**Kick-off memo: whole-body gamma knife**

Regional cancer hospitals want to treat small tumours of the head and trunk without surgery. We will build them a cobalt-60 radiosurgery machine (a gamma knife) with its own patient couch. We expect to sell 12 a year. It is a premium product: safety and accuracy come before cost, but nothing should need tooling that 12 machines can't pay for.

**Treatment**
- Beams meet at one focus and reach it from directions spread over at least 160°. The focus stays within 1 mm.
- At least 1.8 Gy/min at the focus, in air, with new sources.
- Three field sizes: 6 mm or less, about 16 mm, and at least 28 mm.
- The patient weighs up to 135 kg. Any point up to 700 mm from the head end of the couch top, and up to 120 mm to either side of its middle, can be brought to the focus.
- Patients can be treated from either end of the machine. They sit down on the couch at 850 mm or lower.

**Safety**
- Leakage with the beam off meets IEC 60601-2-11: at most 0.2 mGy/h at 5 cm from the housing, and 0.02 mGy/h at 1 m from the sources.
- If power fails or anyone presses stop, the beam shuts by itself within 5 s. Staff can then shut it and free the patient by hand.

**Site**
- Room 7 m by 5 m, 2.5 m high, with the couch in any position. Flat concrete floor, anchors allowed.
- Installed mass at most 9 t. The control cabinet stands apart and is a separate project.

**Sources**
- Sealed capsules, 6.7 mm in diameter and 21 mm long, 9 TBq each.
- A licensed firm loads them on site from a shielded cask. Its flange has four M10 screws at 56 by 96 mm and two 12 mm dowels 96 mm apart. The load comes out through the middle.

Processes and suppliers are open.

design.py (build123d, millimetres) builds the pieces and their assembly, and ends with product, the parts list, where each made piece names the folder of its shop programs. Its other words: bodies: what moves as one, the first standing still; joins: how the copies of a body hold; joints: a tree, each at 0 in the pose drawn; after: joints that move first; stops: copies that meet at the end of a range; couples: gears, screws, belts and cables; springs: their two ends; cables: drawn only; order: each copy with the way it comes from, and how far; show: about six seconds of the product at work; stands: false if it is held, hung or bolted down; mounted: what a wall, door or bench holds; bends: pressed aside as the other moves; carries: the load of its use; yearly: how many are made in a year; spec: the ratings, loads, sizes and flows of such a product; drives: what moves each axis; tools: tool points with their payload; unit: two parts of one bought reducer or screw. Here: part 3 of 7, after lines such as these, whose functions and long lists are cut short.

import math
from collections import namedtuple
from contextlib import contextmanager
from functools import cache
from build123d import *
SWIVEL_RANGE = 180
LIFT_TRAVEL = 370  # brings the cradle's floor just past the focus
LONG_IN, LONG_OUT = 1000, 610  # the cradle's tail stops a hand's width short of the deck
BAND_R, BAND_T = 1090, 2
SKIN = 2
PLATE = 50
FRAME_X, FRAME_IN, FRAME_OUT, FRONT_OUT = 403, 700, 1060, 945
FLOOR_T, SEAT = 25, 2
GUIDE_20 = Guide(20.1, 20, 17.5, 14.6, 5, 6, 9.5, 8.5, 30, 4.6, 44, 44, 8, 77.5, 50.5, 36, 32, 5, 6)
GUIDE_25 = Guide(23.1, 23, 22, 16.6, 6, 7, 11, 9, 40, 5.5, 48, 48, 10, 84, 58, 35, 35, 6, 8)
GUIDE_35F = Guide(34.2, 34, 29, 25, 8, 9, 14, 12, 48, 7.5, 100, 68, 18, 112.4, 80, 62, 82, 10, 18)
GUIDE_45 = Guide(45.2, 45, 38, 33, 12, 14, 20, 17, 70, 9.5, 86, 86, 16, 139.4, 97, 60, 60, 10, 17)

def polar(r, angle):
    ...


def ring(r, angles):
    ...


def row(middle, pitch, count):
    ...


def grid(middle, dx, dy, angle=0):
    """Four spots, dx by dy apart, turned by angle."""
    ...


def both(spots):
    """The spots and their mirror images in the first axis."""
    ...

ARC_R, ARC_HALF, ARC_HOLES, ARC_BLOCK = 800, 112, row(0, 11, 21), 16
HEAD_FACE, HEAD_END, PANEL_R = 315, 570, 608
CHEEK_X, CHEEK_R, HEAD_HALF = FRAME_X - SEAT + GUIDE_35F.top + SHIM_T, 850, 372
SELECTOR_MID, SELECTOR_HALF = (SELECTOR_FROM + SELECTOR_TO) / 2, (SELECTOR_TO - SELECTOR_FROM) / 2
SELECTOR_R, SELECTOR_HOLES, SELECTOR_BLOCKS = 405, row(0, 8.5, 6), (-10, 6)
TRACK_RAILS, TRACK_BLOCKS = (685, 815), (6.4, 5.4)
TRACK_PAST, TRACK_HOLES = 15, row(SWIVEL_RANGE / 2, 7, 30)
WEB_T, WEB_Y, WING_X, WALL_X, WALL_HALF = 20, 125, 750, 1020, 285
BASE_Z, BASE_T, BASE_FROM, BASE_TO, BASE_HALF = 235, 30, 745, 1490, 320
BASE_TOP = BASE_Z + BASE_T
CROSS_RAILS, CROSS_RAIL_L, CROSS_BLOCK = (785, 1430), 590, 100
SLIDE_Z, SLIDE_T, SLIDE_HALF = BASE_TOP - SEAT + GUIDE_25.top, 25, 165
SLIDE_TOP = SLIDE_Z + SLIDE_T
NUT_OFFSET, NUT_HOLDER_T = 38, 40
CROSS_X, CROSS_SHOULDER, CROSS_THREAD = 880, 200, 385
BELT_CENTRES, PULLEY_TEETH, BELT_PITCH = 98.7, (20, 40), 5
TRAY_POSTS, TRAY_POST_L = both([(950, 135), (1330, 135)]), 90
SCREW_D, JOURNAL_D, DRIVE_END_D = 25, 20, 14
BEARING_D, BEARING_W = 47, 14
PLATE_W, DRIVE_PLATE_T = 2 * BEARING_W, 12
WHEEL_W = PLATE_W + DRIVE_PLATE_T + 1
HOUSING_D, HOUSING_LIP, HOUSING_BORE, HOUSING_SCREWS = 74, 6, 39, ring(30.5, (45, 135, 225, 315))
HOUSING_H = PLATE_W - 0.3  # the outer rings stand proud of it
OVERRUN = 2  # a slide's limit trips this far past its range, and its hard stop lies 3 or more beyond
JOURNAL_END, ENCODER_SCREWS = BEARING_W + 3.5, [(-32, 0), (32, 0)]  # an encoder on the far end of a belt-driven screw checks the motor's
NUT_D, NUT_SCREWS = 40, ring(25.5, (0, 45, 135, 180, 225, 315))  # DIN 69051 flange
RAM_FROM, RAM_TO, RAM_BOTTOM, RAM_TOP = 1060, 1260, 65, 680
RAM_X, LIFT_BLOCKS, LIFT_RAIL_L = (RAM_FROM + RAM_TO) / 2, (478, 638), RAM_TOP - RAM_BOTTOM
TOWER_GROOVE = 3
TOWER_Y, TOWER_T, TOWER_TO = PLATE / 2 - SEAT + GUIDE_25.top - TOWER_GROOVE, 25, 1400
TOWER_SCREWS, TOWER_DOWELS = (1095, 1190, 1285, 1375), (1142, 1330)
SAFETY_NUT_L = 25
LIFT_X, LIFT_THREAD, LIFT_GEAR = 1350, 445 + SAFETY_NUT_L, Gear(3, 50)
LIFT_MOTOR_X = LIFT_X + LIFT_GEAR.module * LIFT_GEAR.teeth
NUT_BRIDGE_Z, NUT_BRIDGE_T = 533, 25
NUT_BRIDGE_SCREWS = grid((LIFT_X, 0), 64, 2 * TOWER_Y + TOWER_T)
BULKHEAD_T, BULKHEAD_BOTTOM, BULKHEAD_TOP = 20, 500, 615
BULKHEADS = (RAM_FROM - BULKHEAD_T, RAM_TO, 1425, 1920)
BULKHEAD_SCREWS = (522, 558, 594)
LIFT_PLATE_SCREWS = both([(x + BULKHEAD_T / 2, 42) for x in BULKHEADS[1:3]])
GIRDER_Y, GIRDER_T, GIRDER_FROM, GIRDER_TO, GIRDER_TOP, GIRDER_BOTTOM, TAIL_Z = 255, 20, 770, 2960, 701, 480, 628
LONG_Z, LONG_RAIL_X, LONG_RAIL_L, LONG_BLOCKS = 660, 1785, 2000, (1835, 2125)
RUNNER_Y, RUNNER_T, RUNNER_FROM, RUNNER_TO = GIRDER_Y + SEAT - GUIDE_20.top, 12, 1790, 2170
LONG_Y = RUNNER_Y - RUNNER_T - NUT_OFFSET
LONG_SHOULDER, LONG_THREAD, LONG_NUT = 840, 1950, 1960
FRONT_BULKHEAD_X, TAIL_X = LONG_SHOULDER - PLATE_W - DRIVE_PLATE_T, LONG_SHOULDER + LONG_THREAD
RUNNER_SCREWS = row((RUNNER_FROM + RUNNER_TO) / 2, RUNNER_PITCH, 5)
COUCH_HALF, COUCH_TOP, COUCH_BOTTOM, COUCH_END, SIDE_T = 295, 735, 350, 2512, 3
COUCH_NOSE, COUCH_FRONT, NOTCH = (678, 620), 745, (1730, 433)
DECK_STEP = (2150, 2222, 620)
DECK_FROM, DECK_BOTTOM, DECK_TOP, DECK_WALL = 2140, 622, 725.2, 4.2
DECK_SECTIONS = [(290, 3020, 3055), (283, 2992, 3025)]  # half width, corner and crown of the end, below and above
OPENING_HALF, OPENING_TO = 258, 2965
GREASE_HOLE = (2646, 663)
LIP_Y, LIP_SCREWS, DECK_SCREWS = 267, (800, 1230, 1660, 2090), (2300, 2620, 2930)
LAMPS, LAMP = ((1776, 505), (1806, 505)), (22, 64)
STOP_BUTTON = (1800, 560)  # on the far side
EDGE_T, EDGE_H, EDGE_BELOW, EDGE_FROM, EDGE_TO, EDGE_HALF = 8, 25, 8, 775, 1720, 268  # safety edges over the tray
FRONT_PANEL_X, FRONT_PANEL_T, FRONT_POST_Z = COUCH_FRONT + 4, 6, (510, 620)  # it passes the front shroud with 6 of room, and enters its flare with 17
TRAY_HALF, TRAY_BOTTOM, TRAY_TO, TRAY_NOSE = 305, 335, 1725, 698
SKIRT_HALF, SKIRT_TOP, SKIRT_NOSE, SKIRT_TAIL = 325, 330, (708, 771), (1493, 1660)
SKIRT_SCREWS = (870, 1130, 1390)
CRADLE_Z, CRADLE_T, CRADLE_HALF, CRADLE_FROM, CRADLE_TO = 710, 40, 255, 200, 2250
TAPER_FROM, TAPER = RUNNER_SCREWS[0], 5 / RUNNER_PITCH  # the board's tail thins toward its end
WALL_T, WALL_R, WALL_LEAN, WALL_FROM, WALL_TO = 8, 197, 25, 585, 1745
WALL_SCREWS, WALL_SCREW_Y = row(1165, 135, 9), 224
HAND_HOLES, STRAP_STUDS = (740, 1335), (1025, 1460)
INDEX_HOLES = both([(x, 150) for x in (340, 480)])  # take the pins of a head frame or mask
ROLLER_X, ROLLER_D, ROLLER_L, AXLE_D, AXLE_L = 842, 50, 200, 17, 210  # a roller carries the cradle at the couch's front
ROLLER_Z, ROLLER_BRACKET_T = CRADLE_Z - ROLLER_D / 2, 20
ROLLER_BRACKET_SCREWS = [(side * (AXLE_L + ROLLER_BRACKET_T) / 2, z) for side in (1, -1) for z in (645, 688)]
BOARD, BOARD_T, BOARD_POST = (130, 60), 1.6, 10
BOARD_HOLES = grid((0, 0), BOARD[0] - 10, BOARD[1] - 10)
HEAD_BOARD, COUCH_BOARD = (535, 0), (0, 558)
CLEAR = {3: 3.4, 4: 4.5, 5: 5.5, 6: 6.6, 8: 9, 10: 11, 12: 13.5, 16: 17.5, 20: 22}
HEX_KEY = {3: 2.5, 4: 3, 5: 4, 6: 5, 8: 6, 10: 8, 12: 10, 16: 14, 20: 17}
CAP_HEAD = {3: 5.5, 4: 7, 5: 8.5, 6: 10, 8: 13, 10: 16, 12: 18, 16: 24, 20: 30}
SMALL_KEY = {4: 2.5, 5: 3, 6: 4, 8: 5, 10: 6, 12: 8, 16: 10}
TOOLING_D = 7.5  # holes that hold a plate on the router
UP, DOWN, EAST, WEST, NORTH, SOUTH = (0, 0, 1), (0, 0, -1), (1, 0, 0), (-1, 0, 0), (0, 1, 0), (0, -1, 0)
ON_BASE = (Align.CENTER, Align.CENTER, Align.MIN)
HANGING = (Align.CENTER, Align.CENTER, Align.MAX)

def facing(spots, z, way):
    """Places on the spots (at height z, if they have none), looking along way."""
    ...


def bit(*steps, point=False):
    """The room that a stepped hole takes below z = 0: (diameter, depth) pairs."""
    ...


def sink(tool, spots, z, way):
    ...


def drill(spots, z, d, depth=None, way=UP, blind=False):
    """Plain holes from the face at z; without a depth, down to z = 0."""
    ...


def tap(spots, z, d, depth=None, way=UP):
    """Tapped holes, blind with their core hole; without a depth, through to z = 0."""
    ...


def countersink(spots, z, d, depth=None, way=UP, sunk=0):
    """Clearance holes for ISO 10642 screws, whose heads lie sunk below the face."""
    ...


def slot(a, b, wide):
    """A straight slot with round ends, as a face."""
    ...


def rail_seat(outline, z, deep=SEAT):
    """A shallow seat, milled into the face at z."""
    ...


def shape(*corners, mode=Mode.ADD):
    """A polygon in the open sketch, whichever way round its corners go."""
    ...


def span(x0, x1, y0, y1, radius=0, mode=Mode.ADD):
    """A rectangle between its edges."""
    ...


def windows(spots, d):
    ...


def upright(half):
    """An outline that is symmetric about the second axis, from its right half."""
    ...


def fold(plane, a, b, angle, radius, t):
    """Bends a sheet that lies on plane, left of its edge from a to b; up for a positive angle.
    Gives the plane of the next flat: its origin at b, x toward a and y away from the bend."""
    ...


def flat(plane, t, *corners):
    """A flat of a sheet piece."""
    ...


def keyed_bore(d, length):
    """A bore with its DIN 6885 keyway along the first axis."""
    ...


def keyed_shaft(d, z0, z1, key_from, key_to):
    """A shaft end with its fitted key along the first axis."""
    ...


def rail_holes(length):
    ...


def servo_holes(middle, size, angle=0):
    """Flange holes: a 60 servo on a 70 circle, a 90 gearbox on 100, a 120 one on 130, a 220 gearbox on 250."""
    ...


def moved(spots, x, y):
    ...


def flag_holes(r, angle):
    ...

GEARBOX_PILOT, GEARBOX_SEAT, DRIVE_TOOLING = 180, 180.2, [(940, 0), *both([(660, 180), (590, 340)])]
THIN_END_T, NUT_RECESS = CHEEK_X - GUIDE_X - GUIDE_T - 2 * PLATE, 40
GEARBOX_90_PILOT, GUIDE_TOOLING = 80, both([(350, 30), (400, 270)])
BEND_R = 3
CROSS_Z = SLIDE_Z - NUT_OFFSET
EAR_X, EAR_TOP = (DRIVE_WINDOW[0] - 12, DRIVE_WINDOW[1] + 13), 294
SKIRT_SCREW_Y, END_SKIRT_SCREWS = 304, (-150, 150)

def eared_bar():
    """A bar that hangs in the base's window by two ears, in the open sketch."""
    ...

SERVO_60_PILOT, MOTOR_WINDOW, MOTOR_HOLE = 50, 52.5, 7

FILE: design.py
def belt_drive_holes(screw, motor):
    """Holes of a drive plate for the bearing housing and the motor, which slides 1 each way to tension the belt."""
    drill(moved(HOUSING_SCREWS, *screw), DRIVE_PLATE_T, CLEAR[6])
    drill(servo_holes(motor, 60), DRIVE_PLATE_T, MOTOR_HOLE)


@cache
def make_cross_drive_plate():
    screw, motor = (CROSS_X, CROSS_Z), (CROSS_X + BELT_CENTRES, CROSS_Z)
    with BuildPart() as plate:
        with BuildSketch():
            eared_bar()
            windows([screw], HOUSING_BORE)
            windows([motor], MOTOR_WINDOW)
        extrude(amount=DRIVE_PLATE_T)
        belt_drive_holes(screw, motor)
        drill([(x, EAR_TOP, DRIVE_PLATE_T / 2) for x in EAR_X], 0, CLEAR[6], EAR_TOP - BASE_TOP, NORTH)
    return plate.part


@cache
def make_cross_end_bar():
    with BuildPart() as bar:
        with BuildSketch():
            eared_bar()
            windows([(CROSS_X, CROSS_Z)], BEARING_D)
        extrude(amount=BULKHEAD_T)
        tap(moved(ENCODER_SCREWS, CROSS_X, CROSS_Z), BULKHEAD_T, 4, 10)
        drill([(x, EAR_TOP, BULKHEAD_T / 2) for x in EAR_X], 0, CLEAR[6], EAR_TOP - BASE_TOP, NORTH)
    return bar.part


@cache
def make_bearing_housing():
    """Seats a pair of angular-contact bearings; the drive plate clamps their outer rings."""
    r, seat, lip = HOUSING_D / 2, BEARING_D / 2, HOUSING_BORE / 2
    with BuildPart() as housing:
        with BuildSketch(Plane.XZ):
            shape((lip, -HOUSING_LIP), (r - 0.5, -HOUSING_LIP), (r, 0.5 - HOUSING_LIP), (r, HOUSING_H - 0.5), (r - 0.5, HOUSING_H), (seat + 0.5, HOUSING_H), (seat, HOUSING_H - 0.5), (seat, 0), (lip, 0))
        revolve(axis=Axis.Z)
        tap(HOUSING_SCREWS, HOUSING_H, 6, 16)
    return housing.part


HOLDER_SCREWS = grid((0, 0), 48, 22)


@cache
def make_nut_holder():
    """The ball nut's flange lies on its upper face; it is screwed on by its face toward +y."""
    with BuildPart() as holder:
        with BuildSketch():
            span(-33, 33, -28, NUT_OFFSET)
            windows([(0, 0)], NUT_D)
        extrude(amount=NUT_HOLDER_T)
        tap(NUT_SCREWS, NUT_HOLDER_T, 6, 14)
        tap([(x, NUT_OFFSET, NUT_HOLDER_T / 2 + z) for x, z in HOLDER_SCREWS], 0, 6, 10, NORTH)
    return holder.part


def carriage_holes(guide, spots, angle):
    return [p for spot in spots for p in grid(spot, guide.along, guide.across, angle)]


CROSS_BLOCK_SPOTS = both([(x, CROSS_BLOCK) for x in CROSS_RAILS])
TOWER_FEET, TOWER_PINS = (both([(x, TOWER_Y + TOWER_T / 2) for x in places]) for places in (TOWER_SCREWS, TOWER_DOWELS))
SLIDE_SCREWS = carriage_holes(GUIDE_25, CROSS_BLOCK_SPOTS, 0) + moved(HOLDER_SCREWS, CROSS_X, 0)
SPOT_FACE_D, SPOT_FACE, SLIDE_TOOLING, SLIDE_EARTH = 12, 2, both([(1000, 100), (1240, 120)]), (1440, -40)


@cache
def make_cross_plate():
    with BuildPart() as plate:
        with BuildSketch():
            span(BASE_FROM + 5, BASE_TO - 10, -SLIDE_HALF, SLIDE_HALF, 15)
            span(RAM_FROM - 8, RAM_TO + 8, -52, 52, 8, Mode.SUBTRACT)
            windows([(LIFT_X, 0)], 40)
        extrude(amount=SLIDE_T)
        sink(bit((SPOT_FACE_D, 0), (SPOT_FACE_D, SPOT_FACE), (CLEAR[6], SPOT_FACE), (CLEAR[6], SLIDE_T)), SLIDE_SCREWS, SLIDE_T, UP)
        drill(TOWER_FEET, SLIDE_T, CLEAR[12])
        drill(TOWER_PINS, SLIDE_T, 9.98)  # reamed under size: these dowels hang
        drill(SLIDE_TOOLING, SLIDE_T, TOOLING_D)
        tap([*TRAY_POSTS, SLIDE_EARTH], SLIDE_T, 6)
    return plate.part


# ======================================================================== Couch: lift and long slide

RAM_NOTCH_Z = RAM_TOP - 24
LIFT_SENSORS = [(RAM_TO - 32, RAM_BOTTOM + LIFT_TRAVEL + OVERRUN), (RAM_TO - 32, RAM_NOTCH_Z - OVERRUN)]
LIFT_BLOCK_SPOTS = [(RAM_X, z) for z in LIFT_BLOCKS]
TOWER_SEAT = slot((RAM_X, LIFT_BLOCKS[0] - GUIDE_25.long / 2 - 6), (RAM_X, RAM_TOP + 10), GUIDE_25.block + 0.03)
TOWER_TOOLING = [(1095, 400), (1095, 600), (1350, 440)]


@cache
def make_tower_plate():
    """Carries two lift carriages in a groove, whose walls take the couch's overhang; the same from both sides.
    Its arm passes under a bulkhead to the nut bridge."""
    dip, arm = BULKHEAD_BOTTOM - 8, RAM_TO + BULKHEAD_T + 10
    with BuildPart() as plate:
        with BuildSketch() as outline:
            shape((RAM_FROM + 10, SLIDE_TOP), (TOWER_TO, SLIDE_TOP), (TOWER_TO, NUT_BRIDGE_Z), (arm, NUT_BRIDGE_Z), (arm, dip), (RAM_TO - 10, dip), (RAM_TO - 10, RAM_TOP + 4), (RAM_FROM + 10, RAM_TOP + 4))
            fillet([v for v in outline.vertices() if abs(v.Y - dip) < 0.1], 8)
        extrude(amount=TOWER_T)
        for face in (TOWER_T, TOWER_GROOVE):
            rail_seat(TOWER_SEAT, face, TOWER_GROOVE)
        drill(carriage_holes(GUIDE_25, LIFT_BLOCK_SPOTS, 0), TOWER_T, CLEAR[6])
        drill(TOWER_TOOLING, TOWER_T, TOOLING_D)
        tap(LIFT_SENSORS, TOWER_T, 12)
        tap([(x, SLIDE_TOP, TOWER_T / 2) for x in TOWER_SCREWS], 0, 12, 24, SOUTH)
        drill([(x, SLIDE_TOP, TOWER_T / 2) for x in TOWER_DOWELS], 0, 10, 17, SOUTH, blind=True)
        tap([(x, NUT_BRIDGE_Z, TOWER_T / 2) for x, y in NUT_BRIDGE_SCREWS if y > 0], 0, 10, 20, NORTH)
    return plate.part


@cache
def make_nut_bridge():
    with BuildPart() as bridge:
        with BuildSketch():
            span(-50, 50, -TOWER_Y - TOWER_T, TOWER_Y + TOWER_T)
            windows([(0, 0)], NUT_D)
        extrude(amount=NUT_BRIDGE_T)
        tap(NUT_SCREWS, NUT_BRIDGE_T, 6)
        drill(moved(NUT_BRIDGE_SCREWS, -LIFT_X, 0), NUT_BRIDGE_T, CLEAR[10])
    return bridge.part


RAM_TOOLING = [(RAM_X + dx, z) for dx in (-60, 60) for z in (190, 440)]
LIFT_RAIL_Z, LIFT_SEAT = (RAM_BOTTOM + RAM_TOP) / 2, slot((RAM_X, RAM_BOTTOM), (RAM_X, RAM_TOP), GUIDE_25.seat)


@cache
def make_ram():
    """A rail seat on each face; the notch at its top frees the lower limit sensor."""
    with BuildPart() as ram:
        with BuildSketch():
            span(RAM_FROM, RAM_TO, RAM_BOTTOM, RAM_TOP)
            span(RAM_TO - 55, RAM_TO + 20, RAM_NOTCH_Z, RAM_TOP + 20, 12, Mode.SUBTRACT)
        extrude(amount=PLATE)
        spots = [(RAM_X, LIFT_RAIL_Z + z) for z in rail_holes(LIFT_RAIL_L)]
        for face in (PLATE, SEAT):
            rail_seat(LIFT_SEAT, face)
        tap(spots, PLATE - SEAT, 6, 15)
        tap(spots, SEAT, 6, 15, DOWN)
        drill(RAM_TOOLING, PLATE, TOOLING_D)
        for x, way in ((RAM_FROM, WEST), (RAM_TO, EAST)):
            tap([(x, z, PLATE / 2) for z in BULKHEAD_SCREWS], 0, 12, 24, way)
    return ram.part


POST = (92, 130)
INSET_BAR = (TAIL_X - BULKHEADS[3] - BULKHEAD_T, 20, 40)
INSET_BAR_SPOTS = [(side * sum(POST) / 2, GIRDER_TOP - INSET_BAR[2] / 2) for side in (1, -1)]
COUCH_BOARD_HOLES = moved(BOARD_HOLES, *COUCH_BOARD)
CABLE_HOLES, BULKHEAD_TOOLING = [(-190, 558), (190, 558)], grid((0, 558), 220, 70)


def girder_screw_holes(t, d, heights):
    for side in (1, -1):
        tap([(side * GIRDER_Y, z, t / 2) for z in heights], 0, d, 2 * d, (side, 0, 0))


@cache
def make_bulkhead():
    """Joins the girders; its two posts carry the inset."""
    with BuildPart() as plate:
        with BuildSketch():
            shape(*upright([(GIRDER_Y, BULKHEAD_BOTTOM), (GIRDER_Y, BULKHEAD_TOP), (POST[1], BULKHEAD_TOP), (POST[1], GIRDER_TOP), (POST[0], GIRDER_TOP), (POST[0], BULKHEAD_TOP)]))
            windows(CABLE_HOLES, 50)
        extrude(amount=BULKHEAD_T)
        drill([(0, z) for z in BULKHEAD_SCREWS], BULKHEAD_T, CLEAR[12])
        drill(INSET_BAR_SPOTS, BULKHEAD_T, CLEAR[8])
        tap(COUCH_BOARD_HOLES, BULKHEAD_T, 3, 10)
        tap([(y, BULKHEAD_TOP, BULKHEAD_T / 2) for _, y in LIFT_PLATE_SCREWS[::2]], 0, 8, 16, NORTH)
        girder_screw_holes(BULKHEAD_T, 10, BULKHEAD_SCREWS)
        drill(BULKHEAD_TOOLING, BULKHEAD_T, TOOLING_D)
    return plate.part


LONG_MOTOR = (LONG_Y, LONG_Z - BELT_CENTRES)
FRONT_SENSOR, FRONT_STOP = ((18 + RUNNER_T - RUNNER_Y, z) for z in (667, 684))
TAIL_SENSOR, TAIL_STOP = ((side * (RUNNER_Y - RUNNER_T / 2), 675) for side in (-1, 1))


@cache
def make_front_bulkhead():
    """Also the drive plate of the long slide; its ears carry the cradle's roller."""
    ear = RUNNER_Y - RUNNER_T - 2
    with BuildPart() as plate:
        with BuildSketch():
            shape(*upright([(GIRDER_Y, BULKHEAD_BOTTOM), (GIRDER_Y, BULKHEAD_TOP), (ear, BULKHEAD_TOP), (ear, GIRDER_TOP), (POST[0], GIRDER_TOP), (POST[0], BULKHEAD_TOP)]))
            windows([(LONG_Y, LONG_Z)], HOUSING_BORE)
            windows([LONG_MOTOR], MOTOR_WINDOW)
            windows(CABLE_HOLES[:1], 50)
        extrude(amount=DRIVE_PLATE_T)
        belt_drive_holes((LONG_Y, LONG_Z), LONG_MOTOR)
        tap([FRONT_SENSOR], DRIVE_PLATE_T, 12)
        tap([FRONT_STOP], DRIVE_PLATE_T, 6)
        drill(ROLLER_BRACKET_SCREWS, DRIVE_PLATE_T, CLEAR[8])
        girder_screw_holes(DRIVE_PLATE_T, 6, BULKHEAD_SCREWS)
        drill(BULKHEAD_TOOLING, DRIVE_PLATE_T, TOOLING_D)
    return plate.part


@cache
def make_roller_bracket():
    """Holds an end of the roller's axle. Its screws are tightened with the roller against the empty cradle; drawn in x and z"""
    root, heights = FRONT_BULKHEAD_X + DRIVE_PLATE_T, [z for _, z in ROLLER_BRACKET_SCREWS[:2]]
    low, top, nose = heights[0] - 12, GIRDER_TOP - 2, ROLLER_X + 16
    with BuildPart() as bracket:
        with BuildSketch():
            shape((root, low), (ROLLER_X, low), (nose, ROLLER_Z - 14), (nose, top), (root, top))
        extrude(amount=ROLLER_BRACKET_T)
        drill([(ROLLER_X, ROLLER_Z)], ROLLER_BRACKET_T, CLEAR[10])
        tap([(root, z, ROLLER_BRACKET_T / 2) for z in heights], 0, 8, 16, WEST)
    return bracket.part


TAIL_SCREWS, TAIL_CABLE_HOLE, TAIL_TOOLING = (645, 684), (-170, 662), [(-60, 665), (60, 665)]


@cache
def make_tail_bar():
    with BuildPart() as bar:
        with BuildSketch():
            span(-GIRDER_Y, GIRDER_Y, TAIL_Z, GIRDER_TOP)
            windows([(LONG_Y, LONG_Z)], BEARING_D)
            windows([TAIL_CABLE_HOLE], 26)
        extrude(amount=BULKHEAD_T)
        tap([TAIL_SENSOR], BULKHEAD_T, 12)
        tap([TAIL_STOP], BULKHEAD_T, 5)
        tap(moved(ENCODER_SCREWS, LONG_Y, LONG_Z), BULKHEAD_T, 4, 10)
        drill(INSET_BAR_SPOTS, BULKHEAD_T, CLEAR[8])
        drill(TAIL_TOOLING, BULKHEAD_T, TOOLING_D)
        girder_screw_holes(BULKHEAD_T, 8, TAIL_SCREWS)
    return bar.part


@cache
def make_inset_bar():
    """Carries the inset between the last bulkhead and the tail bar."""
    with BuildPart() as bar:
        Box(*INSET_BAR)
        for way in (1, -1):
            tap([(way * INSET_BAR[0] / 2, 0, 0)], 0, 8, 18, (way, 0, 0))
    return bar.part

@cache
def make_lift_drive_plate():
    with BuildPart() as plate:
        with BuildSketch():
            span(RAM_TO + 1, LIFT_MOTOR_X + 55, -60, 60, 6)
            windows([(LIFT_X, 0)], HOUSING_BORE)
            windows([(LIFT_MOTOR_X, 0)], GEARBOX_90_PILOT + 0.6)
        extrude(amount=DRIVE_PLATE_T)
        drill(moved(HOUSING_SCREWS, LIFT_X, 0), DRIVE_PLATE_T, CLEAR[6])
        drill(LIFT_PLATE_SCREWS, DRIVE_PLATE_T, CLEAR[8])
        tap(servo_holes((LIFT_MOTOR_X, 0), 90), DRIVE_PLATE_T, 6)
    return plate.part


GIRDER_HOLES = [(x, 562) for x in (925, RAM_X, 1600, STOP_BUTTON[0], 2080)]
GIRDER_TOOLING = [(860, 625), (1510, 625), (2230, 625), (2880, 688)]
LONG_SEAT = slot((LONG_RAIL_X - LONG_RAIL_L / 2, LONG_Z), (LONG_RAIL_X + LONG_RAIL_L / 2, LONG_Z), GUIDE_20.seat)


def girder(side):
    """Drawn with its inner face, which has the rail's seat, uppermost."""
    with BuildPart() as plate:
        with BuildSketch():
            shape((GIRDER_FROM, GIRDER_BOTTOM), (2150, GIRDER_BOTTOM), (COUCH_END - 20, TAIL_Z), (GIRDER_TO, TAIL_Z), (GIRDER_TO, GIRDER_TOP), (GIRDER_FROM, GIRDER_TOP))
            windows(GIRDER_HOLES, 100)
        extrude(amount=GIRDER_T)
        rail_seat(LONG_SEAT, GIRDER_T)
        tap([(LONG_RAIL_X + x, LONG_Z) for x in rail_holes(LONG_RAIL_L)], GIRDER_T - SEAT, 5, 13)
        countersink([(x + BULKHEAD_T / 2, z) for x in BULKHEADS for z in BULKHEAD_SCREWS], 0, 10, GIRDER_T, DOWN)
        countersink([(FRONT_BULKHEAD_X + DRIVE_PLATE_T / 2, z) for z in BULKHEAD_SCREWS], 0, 6, GIRDER_T, DOWN)
        countersink([(TAIL_X + BULKHEAD_T / 2, z) for z in TAIL_SCREWS], 0, 8, GIRDER_T, DOWN)
        drill(GIRDER_TOOLING, GIRDER_T, TOOLING_D)
        tap([(x, GIRDER_TOP, GIRDER_Y + GIRDER_T - LIP_Y) for x in LIP_SCREWS + DECK_SCREWS], 0, 5, 14, NORTH)
        tap([(GIRDER_FROM, z, GIRDER_T / 2) for z in FRONT_POST_Z], 0, 6, 14, WEST)
        if side < 0:
            mirror(about=Plane.YZ, mode=Mode.REPLACE)
    return plate.part


@cache
def make_far_girder():
    return girder(1)


@cache
def make_near_girder():
    return girder(-1)


LONG_BLOCK_SPOTS = [(x, LONG_Z) for x in LONG_BLOCKS]
RUNNER_NUT_HOLES = [(LONG_NUT + NUT_HOLDER_T / 2 + dx, LONG_Z + dz) for dz, dx in HOLDER_SCREWS]
RUNNER_FLAG, RUNNER_SUNK = (1887, 675), 1
RUNNER_FLAG_HOLES = moved(flag_holes(0, 90), *RUNNER_FLAG)


@cache
def make_runner():
    """Joins two carriages to the cradle through a slot in the inset; the same from both sides."""
    with BuildPart() as plate:
        with BuildSketch():
            span(RUNNER_FROM, RUNNER_TO, LONG_Z - 35, CRADLE_Z)
        extrude(amount=RUNNER_T)
        for face, way in ((RUNNER_T, UP), (0, DOWN)):
            countersink(carriage_holes(GUIDE_20, LONG_BLOCK_SPOTS, 0), face, 5, RUNNER_T, way, RUNNER_SUNK)
        drill(RUNNER_NUT_HOLES, RUNNER_T, CLEAR[6])
        tap(RUNNER_FLAG_HOLES, RUNNER_T, 6)
        tap([(x, CRADLE_Z, RUNNER_T / 2) for x in RUNNER_SCREWS], 0, 6, 13, NORTH)
    return plate.part


# ======================================================================== Cradle and couch covers
# The cradle's board is a bought carbon top

CRADLE_SCREWS = both([(x, RUNNER_Y - RUNNER_T / 2) for x in RUNNER_SCREWS])
CRADLE_SUNK = 0.5


def board_t(x):
    return CRADLE_T - TAPER * max(x - TAPER_FROM, 0)


@cache
def make_cradle_board():
    """Carbon skins on foam, with hard inserts at the screws; there is no metal where the beams pass."""
    h, crown = CRADLE_HALF, 100
    with BuildPart() as board:
        with BuildSketch():
            with BuildLine():
                Line((CRADLE_FROM + crown, -h), (CRADLE_TO - crown, -h))
                ThreePointArc((CRADLE_TO - crown, -h), (CRADLE_TO, 0), (CRADLE_TO - crown, h))
                Line((CRADLE_TO - crown, h), (CRADLE_FROM + crown, h))
                ThreePointArc((CRADLE_FROM + crown, h), (CRADLE_FROM, 0), (CRADLE_FROM + crown, -h))
            outline = make_face()
            fillet(outline.vertices(), 80)
        extrude(amount=CRADLE_T, dir=UP)
        with BuildSketch(Plane.XZ):
            shape((TAPER_FROM, CRADLE_T), (CRADLE_TO + 1, board_t(CRADLE_TO + 1)), (CRADLE_TO + 1, CRADLE_T))
        extrude(amount=h + 1, both=True, mode=Mode.SUBTRACT)
        for spot in CRADLE_SCREWS:
            countersink([spot], board_t(spot[0]) + CRADLE_SUNK, 6, sunk=2 * CRADLE_SUNK)
        drill(both([(x, WALL_SCREW_Y) for x in WALL_SCREWS]), CRADLE_T, 6, 14)
        drill(INDEX_HOLES, CRADLE_T, 10, 15)
    return board.part


WALL_FOOT, WALL_BEND = 245, 10
WALL_KNEE = Vector(WALL_FOOT, WALL_BEND + WALL_T) + Vector(*polar(WALL_BEND + WALL_T, -WALL_LEAN)) + Vector(*polar(WALL_T + 1, 90 - WALL_LEAN))
WALL_CROWN = tuple(WALL_KNEE - Vector(*polar(WALL_R, -WALL_LEAN)) + Vector(WALL_R, 0))[:2]  # y and z where the wall stands upright


def cradle_wall(side):
    """Hot-bent from one sheet: a foot on the board and a wall that bows outward."""
    foot_from, foot_to, length = WALL_SCREW_Y - 14, WALL_FOOT, WALL_TO - WALL_FROM
    with BuildPart() as wall:
        flat(Plane.XY, WALL_T, (WALL_FROM, foot_from), (WALL_TO, foot_from), (WALL_TO, foot_to), (WALL_FROM, foot_to))
        leg = fold(Plane.XY, (WALL_TO, foot_to), (WALL_FROM, foot_to), 90 - WALL_LEAN, WALL_BEND, WALL_T)
        flat(leg, WALL_T, (0, 0), (length, 0), (length, WALL_T + 1), (0, WALL_T + 1))
        root = leg.from_local_coords((0, WALL_T + 1))
        centre = root + leg.z_dir * WALL_R
        low, top = root.Z, 2 * centre.Z - root.Z
        bow = Edge.make_three_point_arc(root, centre + Vector(0, WALL_R, 0), Vector(root.X, root.Y, top))
        with BuildSketch(Plane.XZ, mode=Mode.PRIVATE) as outline:
            with BuildLine():
                FilletPolyline((WALL_FROM, low - 1), (WALL_FROM, top - 1), (1400, top - 1), radius=75)
                Spline((1400, top - 1), (1535, top - 48), (1615, low + 62), (WALL_TO, low + 12), tangents=((1, 0), (1, -0.1)))
                Polyline((WALL_TO, low + 12), (WALL_TO, low - 1), (WALL_FROM, low - 1))
            make_face()
            with Locations(*[(x, low + 32) for x in HAND_HOLES]):
                SlotOverall(90, 24, mode=Mode.SUBTRACT)
        skin = Face.extrude(bow, (length, 0, 0)).intersect(Solid.extrude(outline.sketch.face(), (0, 400, 0))).faces()[0]
        inward = skin.normal_at(skin.center()).Y < 0
        add(Solid.thicken(skin, WALL_T if inward else -WALL_T))
        countersink([(x, WALL_SCREW_Y) for x in WALL_SCREWS], WALL_T, 6)
        drill([(x, *WALL_CROWN) for x in STRAP_STUDS], 0, 5, WALL_T + 1, NORTH)
        if side < 0:
            mirror(about=Plane.XZ, mode=Mode.REPLACE)
    return wall.part


@cache
def make_far_cradle_wall():
    return cradle_wall(1)


@cache
def make_near_cradle_wall():
    return cradle_wall(-1)


SIDE_BEND, END_R, END_ANGLE = 8, 1080, 15


def couch_side(side):
    """A side with its lip and half of the bowed end; drawn as the near one, in x and z, outer face toward -y."""
    lip_z, corner_x = COUCH_TOP - SIDE_T - SIDE_BEND, COUCH_END - 2
    face = Plane((0, 0, 0), EAST, NORTH)  # its second axis points down
    up = lambda *spots: [(x, -z) for x, z in spots]
    with BuildPart() as sheet:
        flat(face, SIDE_T, *up((COUCH_NOSE[0] + 6, lip_z), (COUCH_FRONT, COUCH_NOSE[1]), (COUCH_FRONT, NOTCH[1]), NOTCH, (NOTCH[0], COUCH_BOTTOM), (corner_x, COUCH_BOTTOM), (corner_x, DECK_STEP[2]), DECK_STEP[1:], (DECK_STEP[0] + 4, lip_z)))
        lip = fold(face, *up((COUCH_NOSE[0] + 6, lip_z), (DECK_STEP[0] + 4, lip_z)), 90, SIDE_BEND, SIDE_T)
        length, wide = DECK_STEP[0] - COUCH_NOSE[0] - 2, COUCH_HALF - SIDE_T - SIDE_BEND - OPENING_HALF
        flat(lip, SIDE_T, (0, 0), (length, 0), (length, wide), (0, wide))
        high = DECK_STEP[2] - COUCH_BOTTOM
        end = fold(face, *up((corner_x, DECK_STEP[2]), (corner_x, COUCH_BOTTOM)), 90 - END_ANGLE, SIDE_BEND + 2, SIDE_T)
        flat(end, SIDE_T, (0, 0), (high, 0), (high, 5), (0, 5))
        fold(end, (high, 5), (0, 5), END_ANGLE, END_R - SIDE_T, SIDE_T)
        drill([(x, COUCH_HALF - LIP_Y, COUCH_TOP) for x in LIP_SCREWS], 0, CLEAR[5], SIDE_T)
        with BuildSketch(face):
            if side < 0:
                with Locations(*up(*LAMPS)):
                    Rectangle(LAMP[0] - 4, LAMP[1] - 4)
            else:
                with Locations(*up(STOP_BUTTON)):
                    Circle(22.3 / 2)  # IEC 60947-5-1 panel hole
        extrude(amount=SIDE_T, mode=Mode.SUBTRACT)
        if side > 0:
            mirror(about=Plane.XZ, mode=Mode.REPLACE)
    return sheet.part


@cache
def make_near_couch_side():
    return couch_side(-1)


@cache
def make_far_couch_side():
    return couch_side(1)


DECK_H = DECK_TOP - DECK_BOTTOM


def deck_body(wall=0, below=0):
    """The solid under the deck's visible face, drawn from its lower edge; it runs on past the front."""
    with BuildPart() as body:
        for z in (-below, DECK_H - wall):
            half, corner, crown = (a + (b - a) * z / DECK_H for a, b in zip(*DECK_SECTIONS))
            with BuildSketch(Plane.XY.offset(z)):
                with BuildLine():
                    Polyline((corner, half), (DECK_FROM - 40 + z / 10, half), (DECK_FROM - 40 + z / 10, -half), (corner, -half))
                    ThreePointArc((corner, -half), (crown, 0), (corner, half))
                plan = make_face()
                fillet(plan.vertices().sort_by(Axis.X)[-2:], 20)
                if wall:
                    offset(amount=-wall, kind=Kind.INTERSECTION)
        loft(ruled=True)
        fillet([e for e in body.edges().group_by(Axis.Z)[-1] if e.center().X > DECK_FROM], 12 - wall)
    return body.part


@cache
def make_deck():
    with BuildPart() as deck:
        add(deck_body())
        add(deck_body(DECK_WALL, 10), mode=Mode.SUBTRACT)
        with BuildSketch():
            span(DECK_FROM - 100, DECK_FROM, -400, 400)
        extrude(amount=DECK_H, mode=Mode.SUBTRACT)
        with BuildSketch(Plane.XY.offset(DECK_H)):
            span(DECK_FROM - 100, OPENING_TO, -OPENING_HALF, OPENING_HALF, 25)
        extrude(amount=-2 * DECK_WALL, mode=Mode.SUBTRACT)
        drill(both([(x, LIP_Y) for x in DECK_SCREWS]), DECK_H, CLEAR[5], DECK_WALL)
        for side in (1, -1):
            drill([(GREASE_HOLE[0], side * COUCH_HALF, GREASE_HOLE[1] - DECK_BOTTOM)], 0, 12, 16, (0, side, 0))
    return deck.part


INSET_T = 3


@cache
def make_inset():
    """Covers the long slide."""
    half = GIRDER_Y + GIRDER_T
    with BuildPart() as inset:
        with BuildSketch():
            span(COUCH_FRONT + 2, OPENING_TO + 10, -half, half)
            with Locations((ROLLER_X, 0)):
                RectangleRounded(ROLLER_D - 6, ROLLER_L + 6, 3, mode=Mode.SUBTRACT)
            with Locations(*both([((RUNNER_FROM - LONG_IN + RUNNER_TO + LONG_OUT) / 2, RUNNER_Y - RUNNER_T / 2)])):
                SlotCenterToCenter(RUNNER_TO - RUNNER_FROM + LONG_IN + LONG_OUT, RUNNER_T + 6, mode=Mode.SUBTRACT)
            windows(both([(x, LIP_Y) for x in LIP_SCREWS + DECK_SCREWS]), CLEAR[5])
        extrude(amount=INSET_T)
    return inset.part


FRONT_POSTS = [(side * (GIRDER_Y + GIRDER_T / 2), z) for side in (1, -1) for z in FRONT_POST_Z]


@cache
def make_front_panel():
    """Closes the couch's front, and comes off for the long slide's belt and motor"""
    half = COUCH_HALF - SIDE_T - 2
    with BuildPart() as panel:
        with BuildSketch():
            span(-half, half, NOTCH[1], GIRDER_TOP - 1, 2)
        extrude(amount=FRONT_PANEL_T)
        countersink(FRONT_POSTS, 0, 6, FRONT_PANEL_T, DOWN)
    return panel.part


TRAY_Z, TRAY_EDGE = SLIDE_TOP + TRAY_POST_L, (750, 1710)


@cache
def make_tray():
    """The upper skirt: it closes the couch from below and moves with the cross slide."""
    half, front, back = TRAY_HALF - SKIN - BEND_R, COUCH_FRONT + BEND_R, TRAY_TO - SKIN - BEND_R
    drop = TRAY_Z - BEND_R - TRAY_BOTTOM
    with BuildPart() as tray:
        with BuildSketch():
            span(front, back, -half, half)
            span(RAM_FROM - 10, LIFT_MOTOR_X + 135, -120, 120, 15, Mode.SUBTRACT)
            windows(TRAY_POSTS, CLEAR[6])
        extrude(amount=SKIN)
        length, nose = back - front - 8, front + 4 - TRAY_NOSE
        near = fold(Plane.XY, (front + 4, -half), (back - 4, -half), -90, BEND_R, SKIN)
        flat(near, SKIN, (0, 0), (length, 0), (length, 5), (length + nose, 5), (length + 10, drop), (0, drop))
        far = fold(Plane.XY, (back - 4, half), (front + 4, half), -90, BEND_R, SKIN)
        flat(far, SKIN, (0, 0), (length, 0), (length, drop), (-10, drop), (-nose, 5), (0, 5))
        for a, b in (((back, 4 - half), (back, half - 4)), ((front, half - 4), (front, 4 - half))):
            flat(fold(Plane.XY, a, b, -90, BEND_R, SKIN), SKIN, (0, 0), (2 * half - 8, 0), (2 * half - 8, drop), (0, drop))
        for side in (1, -1):
            drill([(TRAY_EDGE[1] - 15, side * TRAY_HALF, TRAY_BOTTOM + EDGE_H / 2 - TRAY_Z)], 0, 6, SKIN, (0, side, 0))
    return tray.part


SHROUD_L, SHROUD_H, SHROUD_Y = 940, 300, 280


@cache
def make_lift_shroud():
    """Stands on the tray inside the couch's side, and hides the lift up to treating height."""
    with BuildPart() as sheet:
        flat(Plane.XY, SKIN, (-SHROUD_L / 2, -30), (SHROUD_L / 2, -30), (SHROUD_L / 2, -SKIN - BEND_R), (-SHROUD_L / 2, -SKIN - BEND_R))
        wall = fold(Plane.XY, (SHROUD_L / 2, -SKIN - BEND_R), (-SHROUD_L / 2, -SKIN - BEND_R), 90, BEND_R, SKIN)
        flat(wall, SKIN, (0, 0), (SHROUD_L, 0), (SHROUD_L, SHROUD_H - SKIN - BEND_R), (0, SHROUD_H - SKIN - BEND_R))
    return sheet.part


SHROUD_GUIDES, SHROUD_GUIDE_W, SHROUD_GUIDE_T = row(1235, 450, 3), 28, 1.5
SHROUD_GUIDE_H, RAMP_L, RAMP_ANGLE = GIRDER_TOP - GIRDER_BOTTOM, 45, 25


@cache
def make_shroud_guide():
    """Bonded to a girder. Its ramp finds a shroud that leans in by up to 20, which then slides on it, clear of the paint"""
    with BuildPart() as guide:
        flat(Plane.XY, SHROUD_GUIDE_T, *upright([(SHROUD_GUIDE_W / 2, 0), (SHROUD_GUIDE_W / 2, SHROUD_GUIDE_H)]))
        ramp = fold(Plane.XY, (-SHROUD_GUIDE_W / 2, 0), (SHROUD_GUIDE_W / 2, 0), -RAMP_ANGLE, BEND_R, SHROUD_GUIDE_T)
        flat(ramp, SHROUD_GUIDE_T, (0, 0), (SHROUD_GUIDE_W, 0), (SHROUD_GUIDE_W, RAMP_L), (0, RAMP_L))
    return guide.part


END_SHROUD_Z, FLARE_Z, FLARE_L = TRAY_Z - 35, 655, 25


@cache
def make_front_shroud():
    """Lapped onto the tray's front; it closes the lift up to treating height, and its top is flared for the couch's return"""
    with BuildPart() as sheet:
        flat(Plane.XY, SKIN, *upright([(SHROUD_Y, END_SHROUD_Z), (SHROUD_Y, FLARE_Z)]))
        flare = fold(Plane.XY, (SHROUD_Y, FLARE_Z), (-SHROUD_Y, FLARE_Z), -RAMP_ANGLE, BEND_R, SKIN)
        flat(flare, SKIN, (0, 0), (2 * SHROUD_Y, 0), (2 * SHROUD_Y, FLARE_L), (0, FLARE_L))
    return sheet.part


@cache
def make_rear_shroud():
    """Lapped onto the tray's rear; it steps down under the runners and the cables"""
    with BuildPart() as sheet:
        with BuildSketch() as outline:
            shape(*upright([(GIRDER_Y - 8, END_SHROUD_Z), (GIRDER_Y - 8, 525), (150, 525), (150, 615)]))
            fillet(outline.vertices(), 5)
        extrude(amount=SKIN)
    return sheet.part


SKIRT_Z = BASE_Z - SKIN


def base_skirt(side):
    """Screwed under the base by its flange."""
    edge, (x0, x1) = SKIRT_HALF - SKIN - BEND_R, (SKIRT_NOSE[1], SKIRT_TAIL[0])
    high = SKIRT_TOP - SKIRT_Z - SKIN - BEND_R
    with BuildPart() as skirt:
        flat(Plane.XY, SKIN, (x0, WALL_HALF + 8), (x1, WALL_HALF + 8), (x1, edge), (x0, edge))
        wall = fold(Plane.XY, (x1, edge), (x0, edge), 90, BEND_R, SKIN)
        flat(wall, SKIN, (0, 0), (x1 - x0, 0), (SKIRT_TAIL[1] - x0, high), (SKIRT_NOSE[0] - x0, high))
        drill([(x, SKIRT_SCREW_Y) for x in SKIRT_SCREWS], SKIN, CLEAR[5])
        if side < 0:
            mirror(about=Plane.XZ, mode=Mode.REPLACE)
    return skirt.part


@cache
def make_far_skirt():
    return base_skirt(1)


@cache
def make_near_skirt():
    return base_skirt(-1)


@cache
def make_rear_skirt():
    half, rise, run = SKIRT_HALF - SKIN - 1, SKIRT_TOP - SKIRT_Z, SKIRT_TAIL[1] - SKIRT_TAIL[0]
    edge, root = SKIRT_TAIL[0] + 2, 200
    with BuildPart() as skirt:
        with BuildSketch():
            span(BASE_TO - 35, edge, -root, root)
            span(BASE_TO - 40, BASE_TO - 8, -40, 40, mode=Mode.SUBTRACT)
            windows([(BASE_TO - 22, y) for y in END_SKIRT_SCREWS], CLEAR[5])
        extrude(amount=SKIN)
        slope = fold(Plane.XY, (edge, -root), (edge, root), math.degrees(math.atan2(rise, run)), BEND_R, SKIN)
        length, out = math.hypot(rise, run) - 6, half - root
        flat(slope, SKIN, (0, 0), (2 * root, 0), (2 * root, 10), (2 * root + out, 10), (2 * root + out, length), (-out, length), (-out, 10), (0, 10))
    return skirt.part


@cache
def make_front_skirt():
    with BuildPart() as skirt:
        with BuildSketch():
            span(SKIN + 1 - SKIRT_HALF, SKIRT_HALF - SKIN - 1, BASE_Z + 3, SKIRT_TOP, 2)
            windows([(y, BASE_Z + BASE_T / 2) for y in END_SKIRT_SCREWS], CLEAR[5])
        extrude(amount=SKIN)
    return skirt.part


@cache
def make_interlock_board():
    with BuildPart() as board:
        with BuildSketch():
            Rectangle(*BOARD)
            windows(BOARD_HOLES, 3.2)
        extrude(amount=BOARD_T)
    return board.part


# ======================================================================== Bought parts

def hex_socket(across, top, deep):
    with Locations((0, 0, top - deep)):
        add(Solid.extrude(Face(Wire.make_polygon(ring(across / math.sqrt(3), range(0, 360, 60)))), (0, 0, deep)), mode=Mode.SUBTRACT)


def turned(*outline):
    """A round piece from its half section."""
    add(Solid.revolve(Face(Wire.make_polygon([(r, 0, z) for r, z in outline])), 360, Axis.Z))


def shank(d, length):
    return [(0, -length), (d / 2 - 0.1 * d, -length), (d / 2, 0.1 * d - length)]


def hexagon(across, z0, z1):
    add(Solid.extrude(Face(Wire.make_polygon([(*p, z0) for p in ring(across / math.sqrt(3), range(0, 360, 60))])), (0, 0, z1 - z0)))


@cache
def make_cap_screw(d, length):
    with BuildPart() as screw:
        r = CAP_HEAD[d] / 2
        turned(*shank(d, length), (d / 2, 0), (r, 0), (r, 0.9 * d), (r - 0.1 * d, d), (0, d))
        hex_socket(HEX_KEY[d], d, 0.55 * d)
    return screw.part


@cache
def make_countersunk_screw(d, length):
    with BuildPart() as screw:
        turned(*shank(d, length), (d / 2, -0.62 * d), (1.12 * d, 0), (0, 0))
        hex_socket(SMALL_KEY[d], 0, 0.44 * d)
    return screw.part


@cache
def make_wall_screw():
    return make_countersunk_screw(6, 20)


@cache
def make_button_screw(d, length):
    with BuildPart() as screw:
        r, h = {5: 4.75, 6: 5.25, 8: 7}[d], 0.55 * d
        turned(*shank(d, length), (d / 2, 0), (r, 0), (r, 0.15 * h), (0.9 * r, 0.4 * h), (0.7 * r, 0.75 * h), (0.42 * r, h), (0, h))
        hex_socket(SMALL_KEY[d], h, 0.7 * h)
    return screw.part


@cache
def make_set_screw(d, length):
    with BuildPart() as screw:
        turned(*shank(d, length), (d / 2, 0), (0, 0))
        hex_socket(d / 2, 0, min(0.4 * d, length / 2))
    return screw.part


TIE_ROD_L, SHIELD_ROD_L = 2 * (CHEEK_X + PLATE + 25), 2 * (CHEEK_X - THIN_END_T + 25)


@cache
def make_tie_rod(length):
    with BuildPart() as rod:
        Cylinder(10, length, align=HANGING)
    return rod.part


@cache
def make_tie_nut():
    with BuildPart() as nut:
        hexagon(30, 0, 18)
        drill([(0, 0)], 18, 20)
    return nut.part


def tube(outer, inner, length):
    with BuildPart() as part:
        Cylinder(outer / 2, length, align=ON_BASE)
        drill([(0, 0)], length, inner)
    return part.part


@cache
def make_tie_washer():
    return tube(37, 21, 3)


@cache
def make_motor_nut():
    with BuildPart() as nut:
        hexagon(8, 0, 4.7)
        drill([(0, 0)], 4.7, 5)
    return nut.part


@cache
def make_motor_washer():
    return tube(10, 5.3, 1)


WASHER_T, TERMINAL_T, TERMINAL_L, BARREL_D = 1.6, 0.8, 21.5, 4


@cache
def make_earth_washer():
    return tube(12, 6.4, WASHER_T)


@cache
def make_earth_terminal():
    """Crimp ring with its barrel and sleeve; the wire leaves along +x."""
    with BuildPart() as terminal:
        with BuildSketch():
            Circle(6)
            span(0, 10.8, -1.7, 1.7)
            windows([(0, 0)], 6.4)
        extrude(amount=TERMINAL_T)
        plug((10.2, 0, BARREL_D / 2), EAST, BARREL_D, 1)
        plug((11, 0, BARREL_D / 2), EAST, 4.9, TERMINAL_L - 11)
    return terminal.part


@cache
def make_stop_washer():
    return tube(37, 13, 3)


CIRCLIP_T, GROOVE_D = 1.2, 19  # DIN 471, for a shaft of 20


@cache
def make_circlip():
    with BuildPart() as clip:
        with BuildSketch():
            with Locations((0, 0.52)):
                Circle(GROOVE_D / 2 + 2.08)
            span(-5.8, 5.8, -5.7, -14)
            Circle(GROOVE_D / 2 + 4, mode=Mode.INTERSECT)
            Circle(GROOVE_D / 2, mode=Mode.SUBTRACT)
            span(-1.8, 1.8, 0, -15, mode=Mode.SUBTRACT)
            windows([(x, -10.85) for x in (-3.8, 3.8)], 2)
        extrude(amount=CIRCLIP_T)
    return clip.part


@cache
def make_dowel(d, length):
    with BuildPart() as pin:
        turned((0, 0), (0.4 * d, 0), (d / 2, d / 10), (d / 2, length - d / 10), (0.4 * d, length), (0, length))
    return pin.part


LIP_SPACER_L, DECK_SPACER_L = COUCH_TOP - SIDE_T - GIRDER_TOP - INSET_T, round(DECK_TOP - DECK_WALL - GIRDER_TOP - INSET_T)


@cache
def make_lip_spacer():
    return tube(10, 5.3, LIP_SPACER_L)


@cache
def make_deck_spacer():
    return tube(10, 5.3, DECK_SPACER_L)


def standoff(d, length):
    """Hexagon standoff with a stud below and a tapped hole above."""
    with BuildPart() as post:
        hexagon({3: 5.5, 6: 10}[d], 0, length)
        turned(*shank(d, 2 * d - 2 * (d > 3)), (d / 2, 0), (0, 0))
        drill([(0, 0)], length, d, 2 * d + 1)
    return post.part


PANEL_POST_L, BAND_POST_L = HEAD_END - CHEEK_X - PLATE - 15, BAND_R - BAND_T - FRAME_OUT
FRONT_POST_L, STOP_POST_L = GIRDER_FROM - FRONT_PANEL_X - FRONT_PANEL_T, 50


@cache
def make_panel_post():
    return standoff(6, PANEL_POST_L)


@cache
def make_band_post():
    return standoff(6, BAND_POST_L)


@cache
def make_tray_post():
    return standoff(6, TRAY_POST_L)


@cache
def make_front_post():
    return standoff(6, FRONT_POST_L)


@cache
def make_stop_post():
    return standoff(6, STOP_POST_L)


@cache
def make_board_post():
    return standoff(3, BOARD_POST)


@cache
def make_threaded_insert():
    with BuildPart() as insert:
        Cylinder(3.5, 10, align=HANGING)
        drill([(0, 0)], 0, 6, 10)
    return insert.part


def rail_section(guide, play=0):
    w, n, h = guide.wide / 2 + play, guide.waist / 2 + play, guide.high
    return upright([(w, -play), (w, 0.45 * h), (n, 0.58 * h), (n, 0.68 * h), (w, 0.8 * h), (w, 0.95 * h + play), (w - 0.05 * h, h + play)])


def rail_screw_holes(guide, spots):
    sink(bit((guide.head, 0), (guide.head, guide.sink), (guide.hole, guide.sink), (guide.hole, guide.high)), spots, guide.high, UP)


def straight_rail(guide, length):
    with BuildPart() as rail:
        with BuildSketch(Plane.YZ):
            shape(*rail_section(guide))
        extrude(amount=length / 2, both=True)
        rail_screw_holes(guide, [(x, 0) for x in rail_holes(length)])
    return rail.part


def bent_bar(guide, radius, a0, a1, play=0):
    section = Face(Wire.make_polygon([(*polar(radius + y, a0), z) for y, z in rail_section(guide, play)]))
    return Solid.revolve(section, a1 - a0, Axis.Z)


def curved_rail(guide, radius, a0, a1, holes):
    with BuildPart() as rail:
        add(bent_bar(guide, radius, a0, a1))
        rail_screw_holes(guide, ring(radius, holes))
    return rail.part


def carriage(guide, radius=None):
    """It runs along x; a curved rail's centre lies at y = -radius."""
    g = guide
    with BuildPart() as block:
        with Locations((0, 0, g.top)):
            Box(g.steel, g.body, g.top - g.gap, align=HANGING)
            Box(g.steel, g.block, g.flange, align=HANGING)
        with Locations((0, 0, g.gap)):  # end caps with their wipers
            Box(g.long, 0.97 * g.body, 0.95 * (g.top - g.gap), align=ON_BASE)
        if radius:
            add(Pos(0, -radius) * bent_bar(g, radius, 80, 100, 0.05), mode=Mode.SUBTRACT)
        else:
            with BuildSketch(Plane.YZ):
                shape(*rail_section(g, 0.05))
            extrude(amount=g.long, both=True, mode=Mode.SUBTRACT)
        drill(grid((0, 0), g.along, g.across), g.top, g.thread, g.deep)
    return block.part


@cache
def make_gantry_rail():
    return curved_rail(GUIDE_35F, ARC_R, -ARC_HALF, ARC_HALF, ARC_HOLES)


@cache
def make_gantry_carriage():
    return carriage(GUIDE_35F, ARC_R)


@cache
def make_selector_rail():
    return curved_rail(GUIDE_20, SELECTOR_R, -SELECTOR_HALF, SELECTOR_HALF, SELECTOR_HOLES)


@cache
def make_selector_carriage():
    return carriage(GUIDE_20, SELECTOR_R)


@cache
def make_inner_swivel_rail():
    return curved_rail(GUIDE_45, TRACK_RAILS[0], -TRACK_PAST, SWIVEL_RANGE + TRACK_PAST, TRACK_HOLES)


@cache
def make_inner_swivel_carriage():
    return carriage(GUIDE_45, TRACK_RAILS[0])


@cache
def make_outer_swivel_rail():
    return curved_rail(GUIDE_45, TRACK_RAILS[1], -TRACK_PAST, SWIVEL_RANGE + TRACK_PAST, TRACK_HOLES)


@cache
def make_outer_swivel_carriage():
    return carriage(GUIDE_45, TRACK_RAILS[1])


@cache
def make_cross_rail():
    return straight_rail(GUIDE_25, CROSS_RAIL_L)


@cache
def make_cross_carriage():
    return carriage(GUIDE_25)


@cache
def make_lift_rail():
    return straight_rail(GUIDE_25, LIFT_RAIL_L)


@cache
def make_lift_carriage():
    return carriage(GUIDE_25)


@cache
def make_long_rail():
    return straight_rail(GUIDE_20, LONG_RAIL_L)


@cache
def make_long_carriage():
    return carriage(GUIDE_20)


LOCK_NUT_L, PULLEY_L, DRIVE_END_W, END_THREAD = 10, 28, WHEEL_W + 31, 24


def ball_screw(thread, far_journal):
    """Its shoulder lies on z = 0, the bearing seat and the keyed drive end above it.
    The far end has a journal with a circlip's groove, or a tapped hole for a stop."""
    with BuildPart() as screw:
        r, j, g, seat, end = SCREW_D / 2, JOURNAL_D / 2, GROOVE_D / 2, -thread - BEARING_W, -thread - JOURNAL_END
        journal = [(0, end), (j - 0.5, end), (j, end + 0.5), (j, seat - 1.3), (g, seat - 1.3), (g, seat), (j, seat), (j, -thread)]
        tail = journal if far_journal else [(0, END_THREAD - thread), (6, END_THREAD - thread), (6, -thread)]
        turned(*tail, (r - 0.5, -thread), (r, 0.5 - thread), (r, 0), (j, 0), (j, WHEEL_W - 0.5), (j - 0.5, WHEEL_W), (0, WHEEL_W))
        keyed_shaft(DRIVE_END_D, WHEEL_W, DRIVE_END_W, WHEEL_W + 1, DRIVE_END_W - 4)
    return screw.part


NUT_10, NUT_5 = (85, 12), (51, 10)  # length and flange, by lead


def ball_nut(length, flange):
    """Its flange stands on z = 0."""
    with BuildPart() as nut:
        Cylinder(31, flange, align=ON_BASE)
        Box(62, 48, flange, align=ON_BASE, mode=Mode.INTERSECT)
        turned((0, flange - length), (NUT_D / 2 - 0.8, flange - length), (NUT_D / 2 - 0.01, flange - length + 0.8), (NUT_D / 2 - 0.01, 0), (0, 0))
        drill(NUT_SCREWS, flange, CLEAR[6])
        drill([(0, 0)], flange, SCREW_D, length)
    return nut.part


@cache
def make_cross_ball_screw():
    return ball_screw(CROSS_THREAD, True)


@cache
def make_cross_ball_nut():
    return ball_nut(*NUT_5)


@cache
def make_lift_ball_screw():
    return ball_screw(LIFT_THREAD, False)


@cache
def make_lift_ball_nut():
    """The bronze safety nut under it follows unloaded, and takes the couch if the balls are lost."""
    length, flange = NUT_5
    with BuildPart() as nut:
        add(ball_nut(length, flange))
        add(Pos(0, 0, flange - length - SAFETY_NUT_L) * tube(NUT_D - 2, SCREW_D, SAFETY_NUT_L))
    return nut.part


@cache
def make_long_ball_screw():
    return ball_screw(LONG_THREAD, True)


@cache
def make_long_ball_nut():
    return ball_nut(*NUT_10)


@cache
def make_thrust_inner_ring():
    return tube(28.6, JOURNAL_D, BEARING_W)


@cache
def make_thrust_outer_ring():
    return tube(BEARING_D, 28.6, BEARING_W)


@cache
def make_end_inner_ring():
    return tube(28.6, JOURNAL_D, BEARING_W)


@cache
def make_end_outer_ring():
    return tube(BEARING_D, 28.6, BEARING_W)


@cache
def make_lock_nut():
    with BuildPart() as nut:
        turned((JOURNAL_D / 2, 0), (14, 0), (16, 2), (16, LOCK_NUT_L), (JOURNAL_D / 2, LOCK_NUT_L))
        with Locations((0, 0, LOCK_NUT_L)):
            with PolarLocations(16, 4):
                Box(4, 4, 6, align=HANGING, mode=Mode.SUBTRACT)
    return nut.part


PULLEY_HUB_L, BELT_W, BELT_BACK = 8, 15, 1.74


def pulley_r(count):
    return count * BELT_PITCH / 2 / math.pi - 0.572


def pulley(count, bore, hub):
    """HTD 5M, with two flanges and a hub below."""
    r = pulley_r(count)
    with BuildPart() as part:
        with BuildSketch(Plane.XY.offset(PULLEY_HUB_L + 1.5)):
            Circle(r)
            with PolarLocations(r - 0.6, count):
                Circle(1.55, mode=Mode.SUBTRACT)
        extrude(amount=BELT_W + 2)
        with Locations((0, 0, PULLEY_HUB_L), (0, 0, PULLEY_L - 1.5)):
            Cylinder(r + 3, 1.5, align=ON_BASE)
        Cylinder(hub / 2, PULLEY_HUB_L, align=ON_BASE)
        keyed_bore(bore, PULLEY_L)
        drill([(hub / 2, 0, PULLEY_HUB_L / 2)], 0, 4, (hub - bore) / 2 + 1, EAST)
    return part.part


PULLEY_HUBS = (30, 40)


@cache
def make_motor_pulley():
    return pulley(PULLEY_TEETH[0], 14, PULLEY_HUBS[0])


@cache
def make_screw_pulley():
    return pulley(PULLEY_TEETH[1], DRIVE_END_D, PULLEY_HUBS[1])


@cache
def make_timing_belt():
    """The screw's pulley turns about z, the motor's at x = BELT_CENTRES."""
    small, large = map(pulley_r, PULLEY_TEETH)
    lean = math.degrees(math.acos((large - small) / BELT_CENTRES))
    with BuildPart() as belt:
        with BuildSketch():
            for grow, mode in ((BELT_BACK, Mode.ADD), (0, Mode.SUBTRACT)):
                a, b = ring(large + grow, (lean, 180, -lean)), moved(ring(small + grow, (-lean, 0, lean)), BELT_CENTRES, 0)
                add(Face(Wire([Edge.make_three_point_arc(*a), Edge.make_line(a[2], b[0]), Edge.make_three_point_arc(*b), Edge.make_line(b[2], a[0])])), mode=mode)
        extrude(amount=BELT_W, dir=UP)
    return belt.part


def square(size, z0, z1, corner):
    """A motor's square body with its corners cut back to a circle."""
    with Locations((0, 0, min(z0, z1))):
        add(Solid.make_box(size, size, abs(z1 - z0), Plane((-size / 2, -size / 2, 0))).intersect(Solid.make_cylinder(corner / 2, abs(z1 - z0))).solids()[0])


def servo_body(size, z, length):
    """Stator, brake and encoder cap, from z downward."""
    square(size, z, z - 0.6 * length, size + 0.01 + 0.13 * size * (size > 60))
    square(size, z - 0.6 * length, z - 0.84 * length, size + 0.01 + 0.15 * size * (size > 60))
    with Locations((0, 0, z - length)):
        Cylinder(0.44 * size, 0.16 * length, align=ON_BASE)


def plug(at, way, d=20, length=26):
    with Locations(*facing([at], 0, way)):
        Cylinder(d / 2, length, align=ON_BASE)


JOURNAL_L = 20


def output(d, pilot_l, end, key_from=6):
    """The output shaft of a drive, with the journal that runs inside it."""
    with BuildPart() as shaft:
        with Locations((0, 0, pilot_l - JOURNAL_L)):
            Cylinder(d / 2 + 4, JOURNAL_L, align=ON_BASE)
        keyed_shaft(d, pilot_l, end, pilot_l + key_from, end - 2)
    return shaft.part

def flange(size, thick, pilot, pilot_l, hole):
    square(size, 0, -thick, 1.33 * size)
    Cylinder(pilot / 2 - 0.02, pilot_l, align=ON_BASE)
    drill(servo_holes((0, 0), size), 0, hole, thick)


def journal_bore(d, pilot_l):
    drill([(0, 0)], pilot_l, d + 8.04, JOURNAL_L + 0.02)


GANTRY_DRIVE_L, INLINE_DRIVE_L, SERVO_L = (135, 205), (100, 144), 140
GANTRY_PLUG, INLINE_PLUG, SERVO_PLUG_L, CRANK_KEY = (90, 0, -305), (0, -46, -232), 14, 14


def gantry_gearbox():
    flange(220, 20, GEARBOX_PILOT, 25, CLEAR[16])
    turned((0, -20), (102, -20), (102, -105), (88, -115), (88, -GANTRY_DRIVE_L[0]), (0, -GANTRY_DRIVE_L[0]))
    journal_bore(65, 25)


@cache
def make_gantry_drive():
    with BuildPart() as case:
        gantry_gearbox()
        servo_body(130, -GANTRY_DRIVE_L[0], GANTRY_DRIVE_L[1])
        plug((60, 0, GANTRY_PLUG[2] + 35), EAST, 26, 25)
        plug(GANTRY_PLUG, UP, 28, 55)
    return case.part


BRAKE_L = 100


@cache
def make_gantry_brake():
    with BuildPart() as case:
        gantry_gearbox()
        plug((0, 0, -GANTRY_DRIVE_L[0]), DOWN, 146, BRAKE_L)
    return case.part


@cache
def make_gantry_brake_shaft():
    return output(65, 25, 98, 3)


@cache
def make_gantry_drive_shaft():
    return output(65, 25, 98, 3)


UNIT_FLANGE_T, UNIT_PILOT_L, UNIT_R = 12, 6, 56
CLUTCH_L, REDUCER_L, SELECTOR_SERVO_L, SELECTOR_PLUG, DAMPER_L = 60, 55, 112, (0, -46, -215), 115
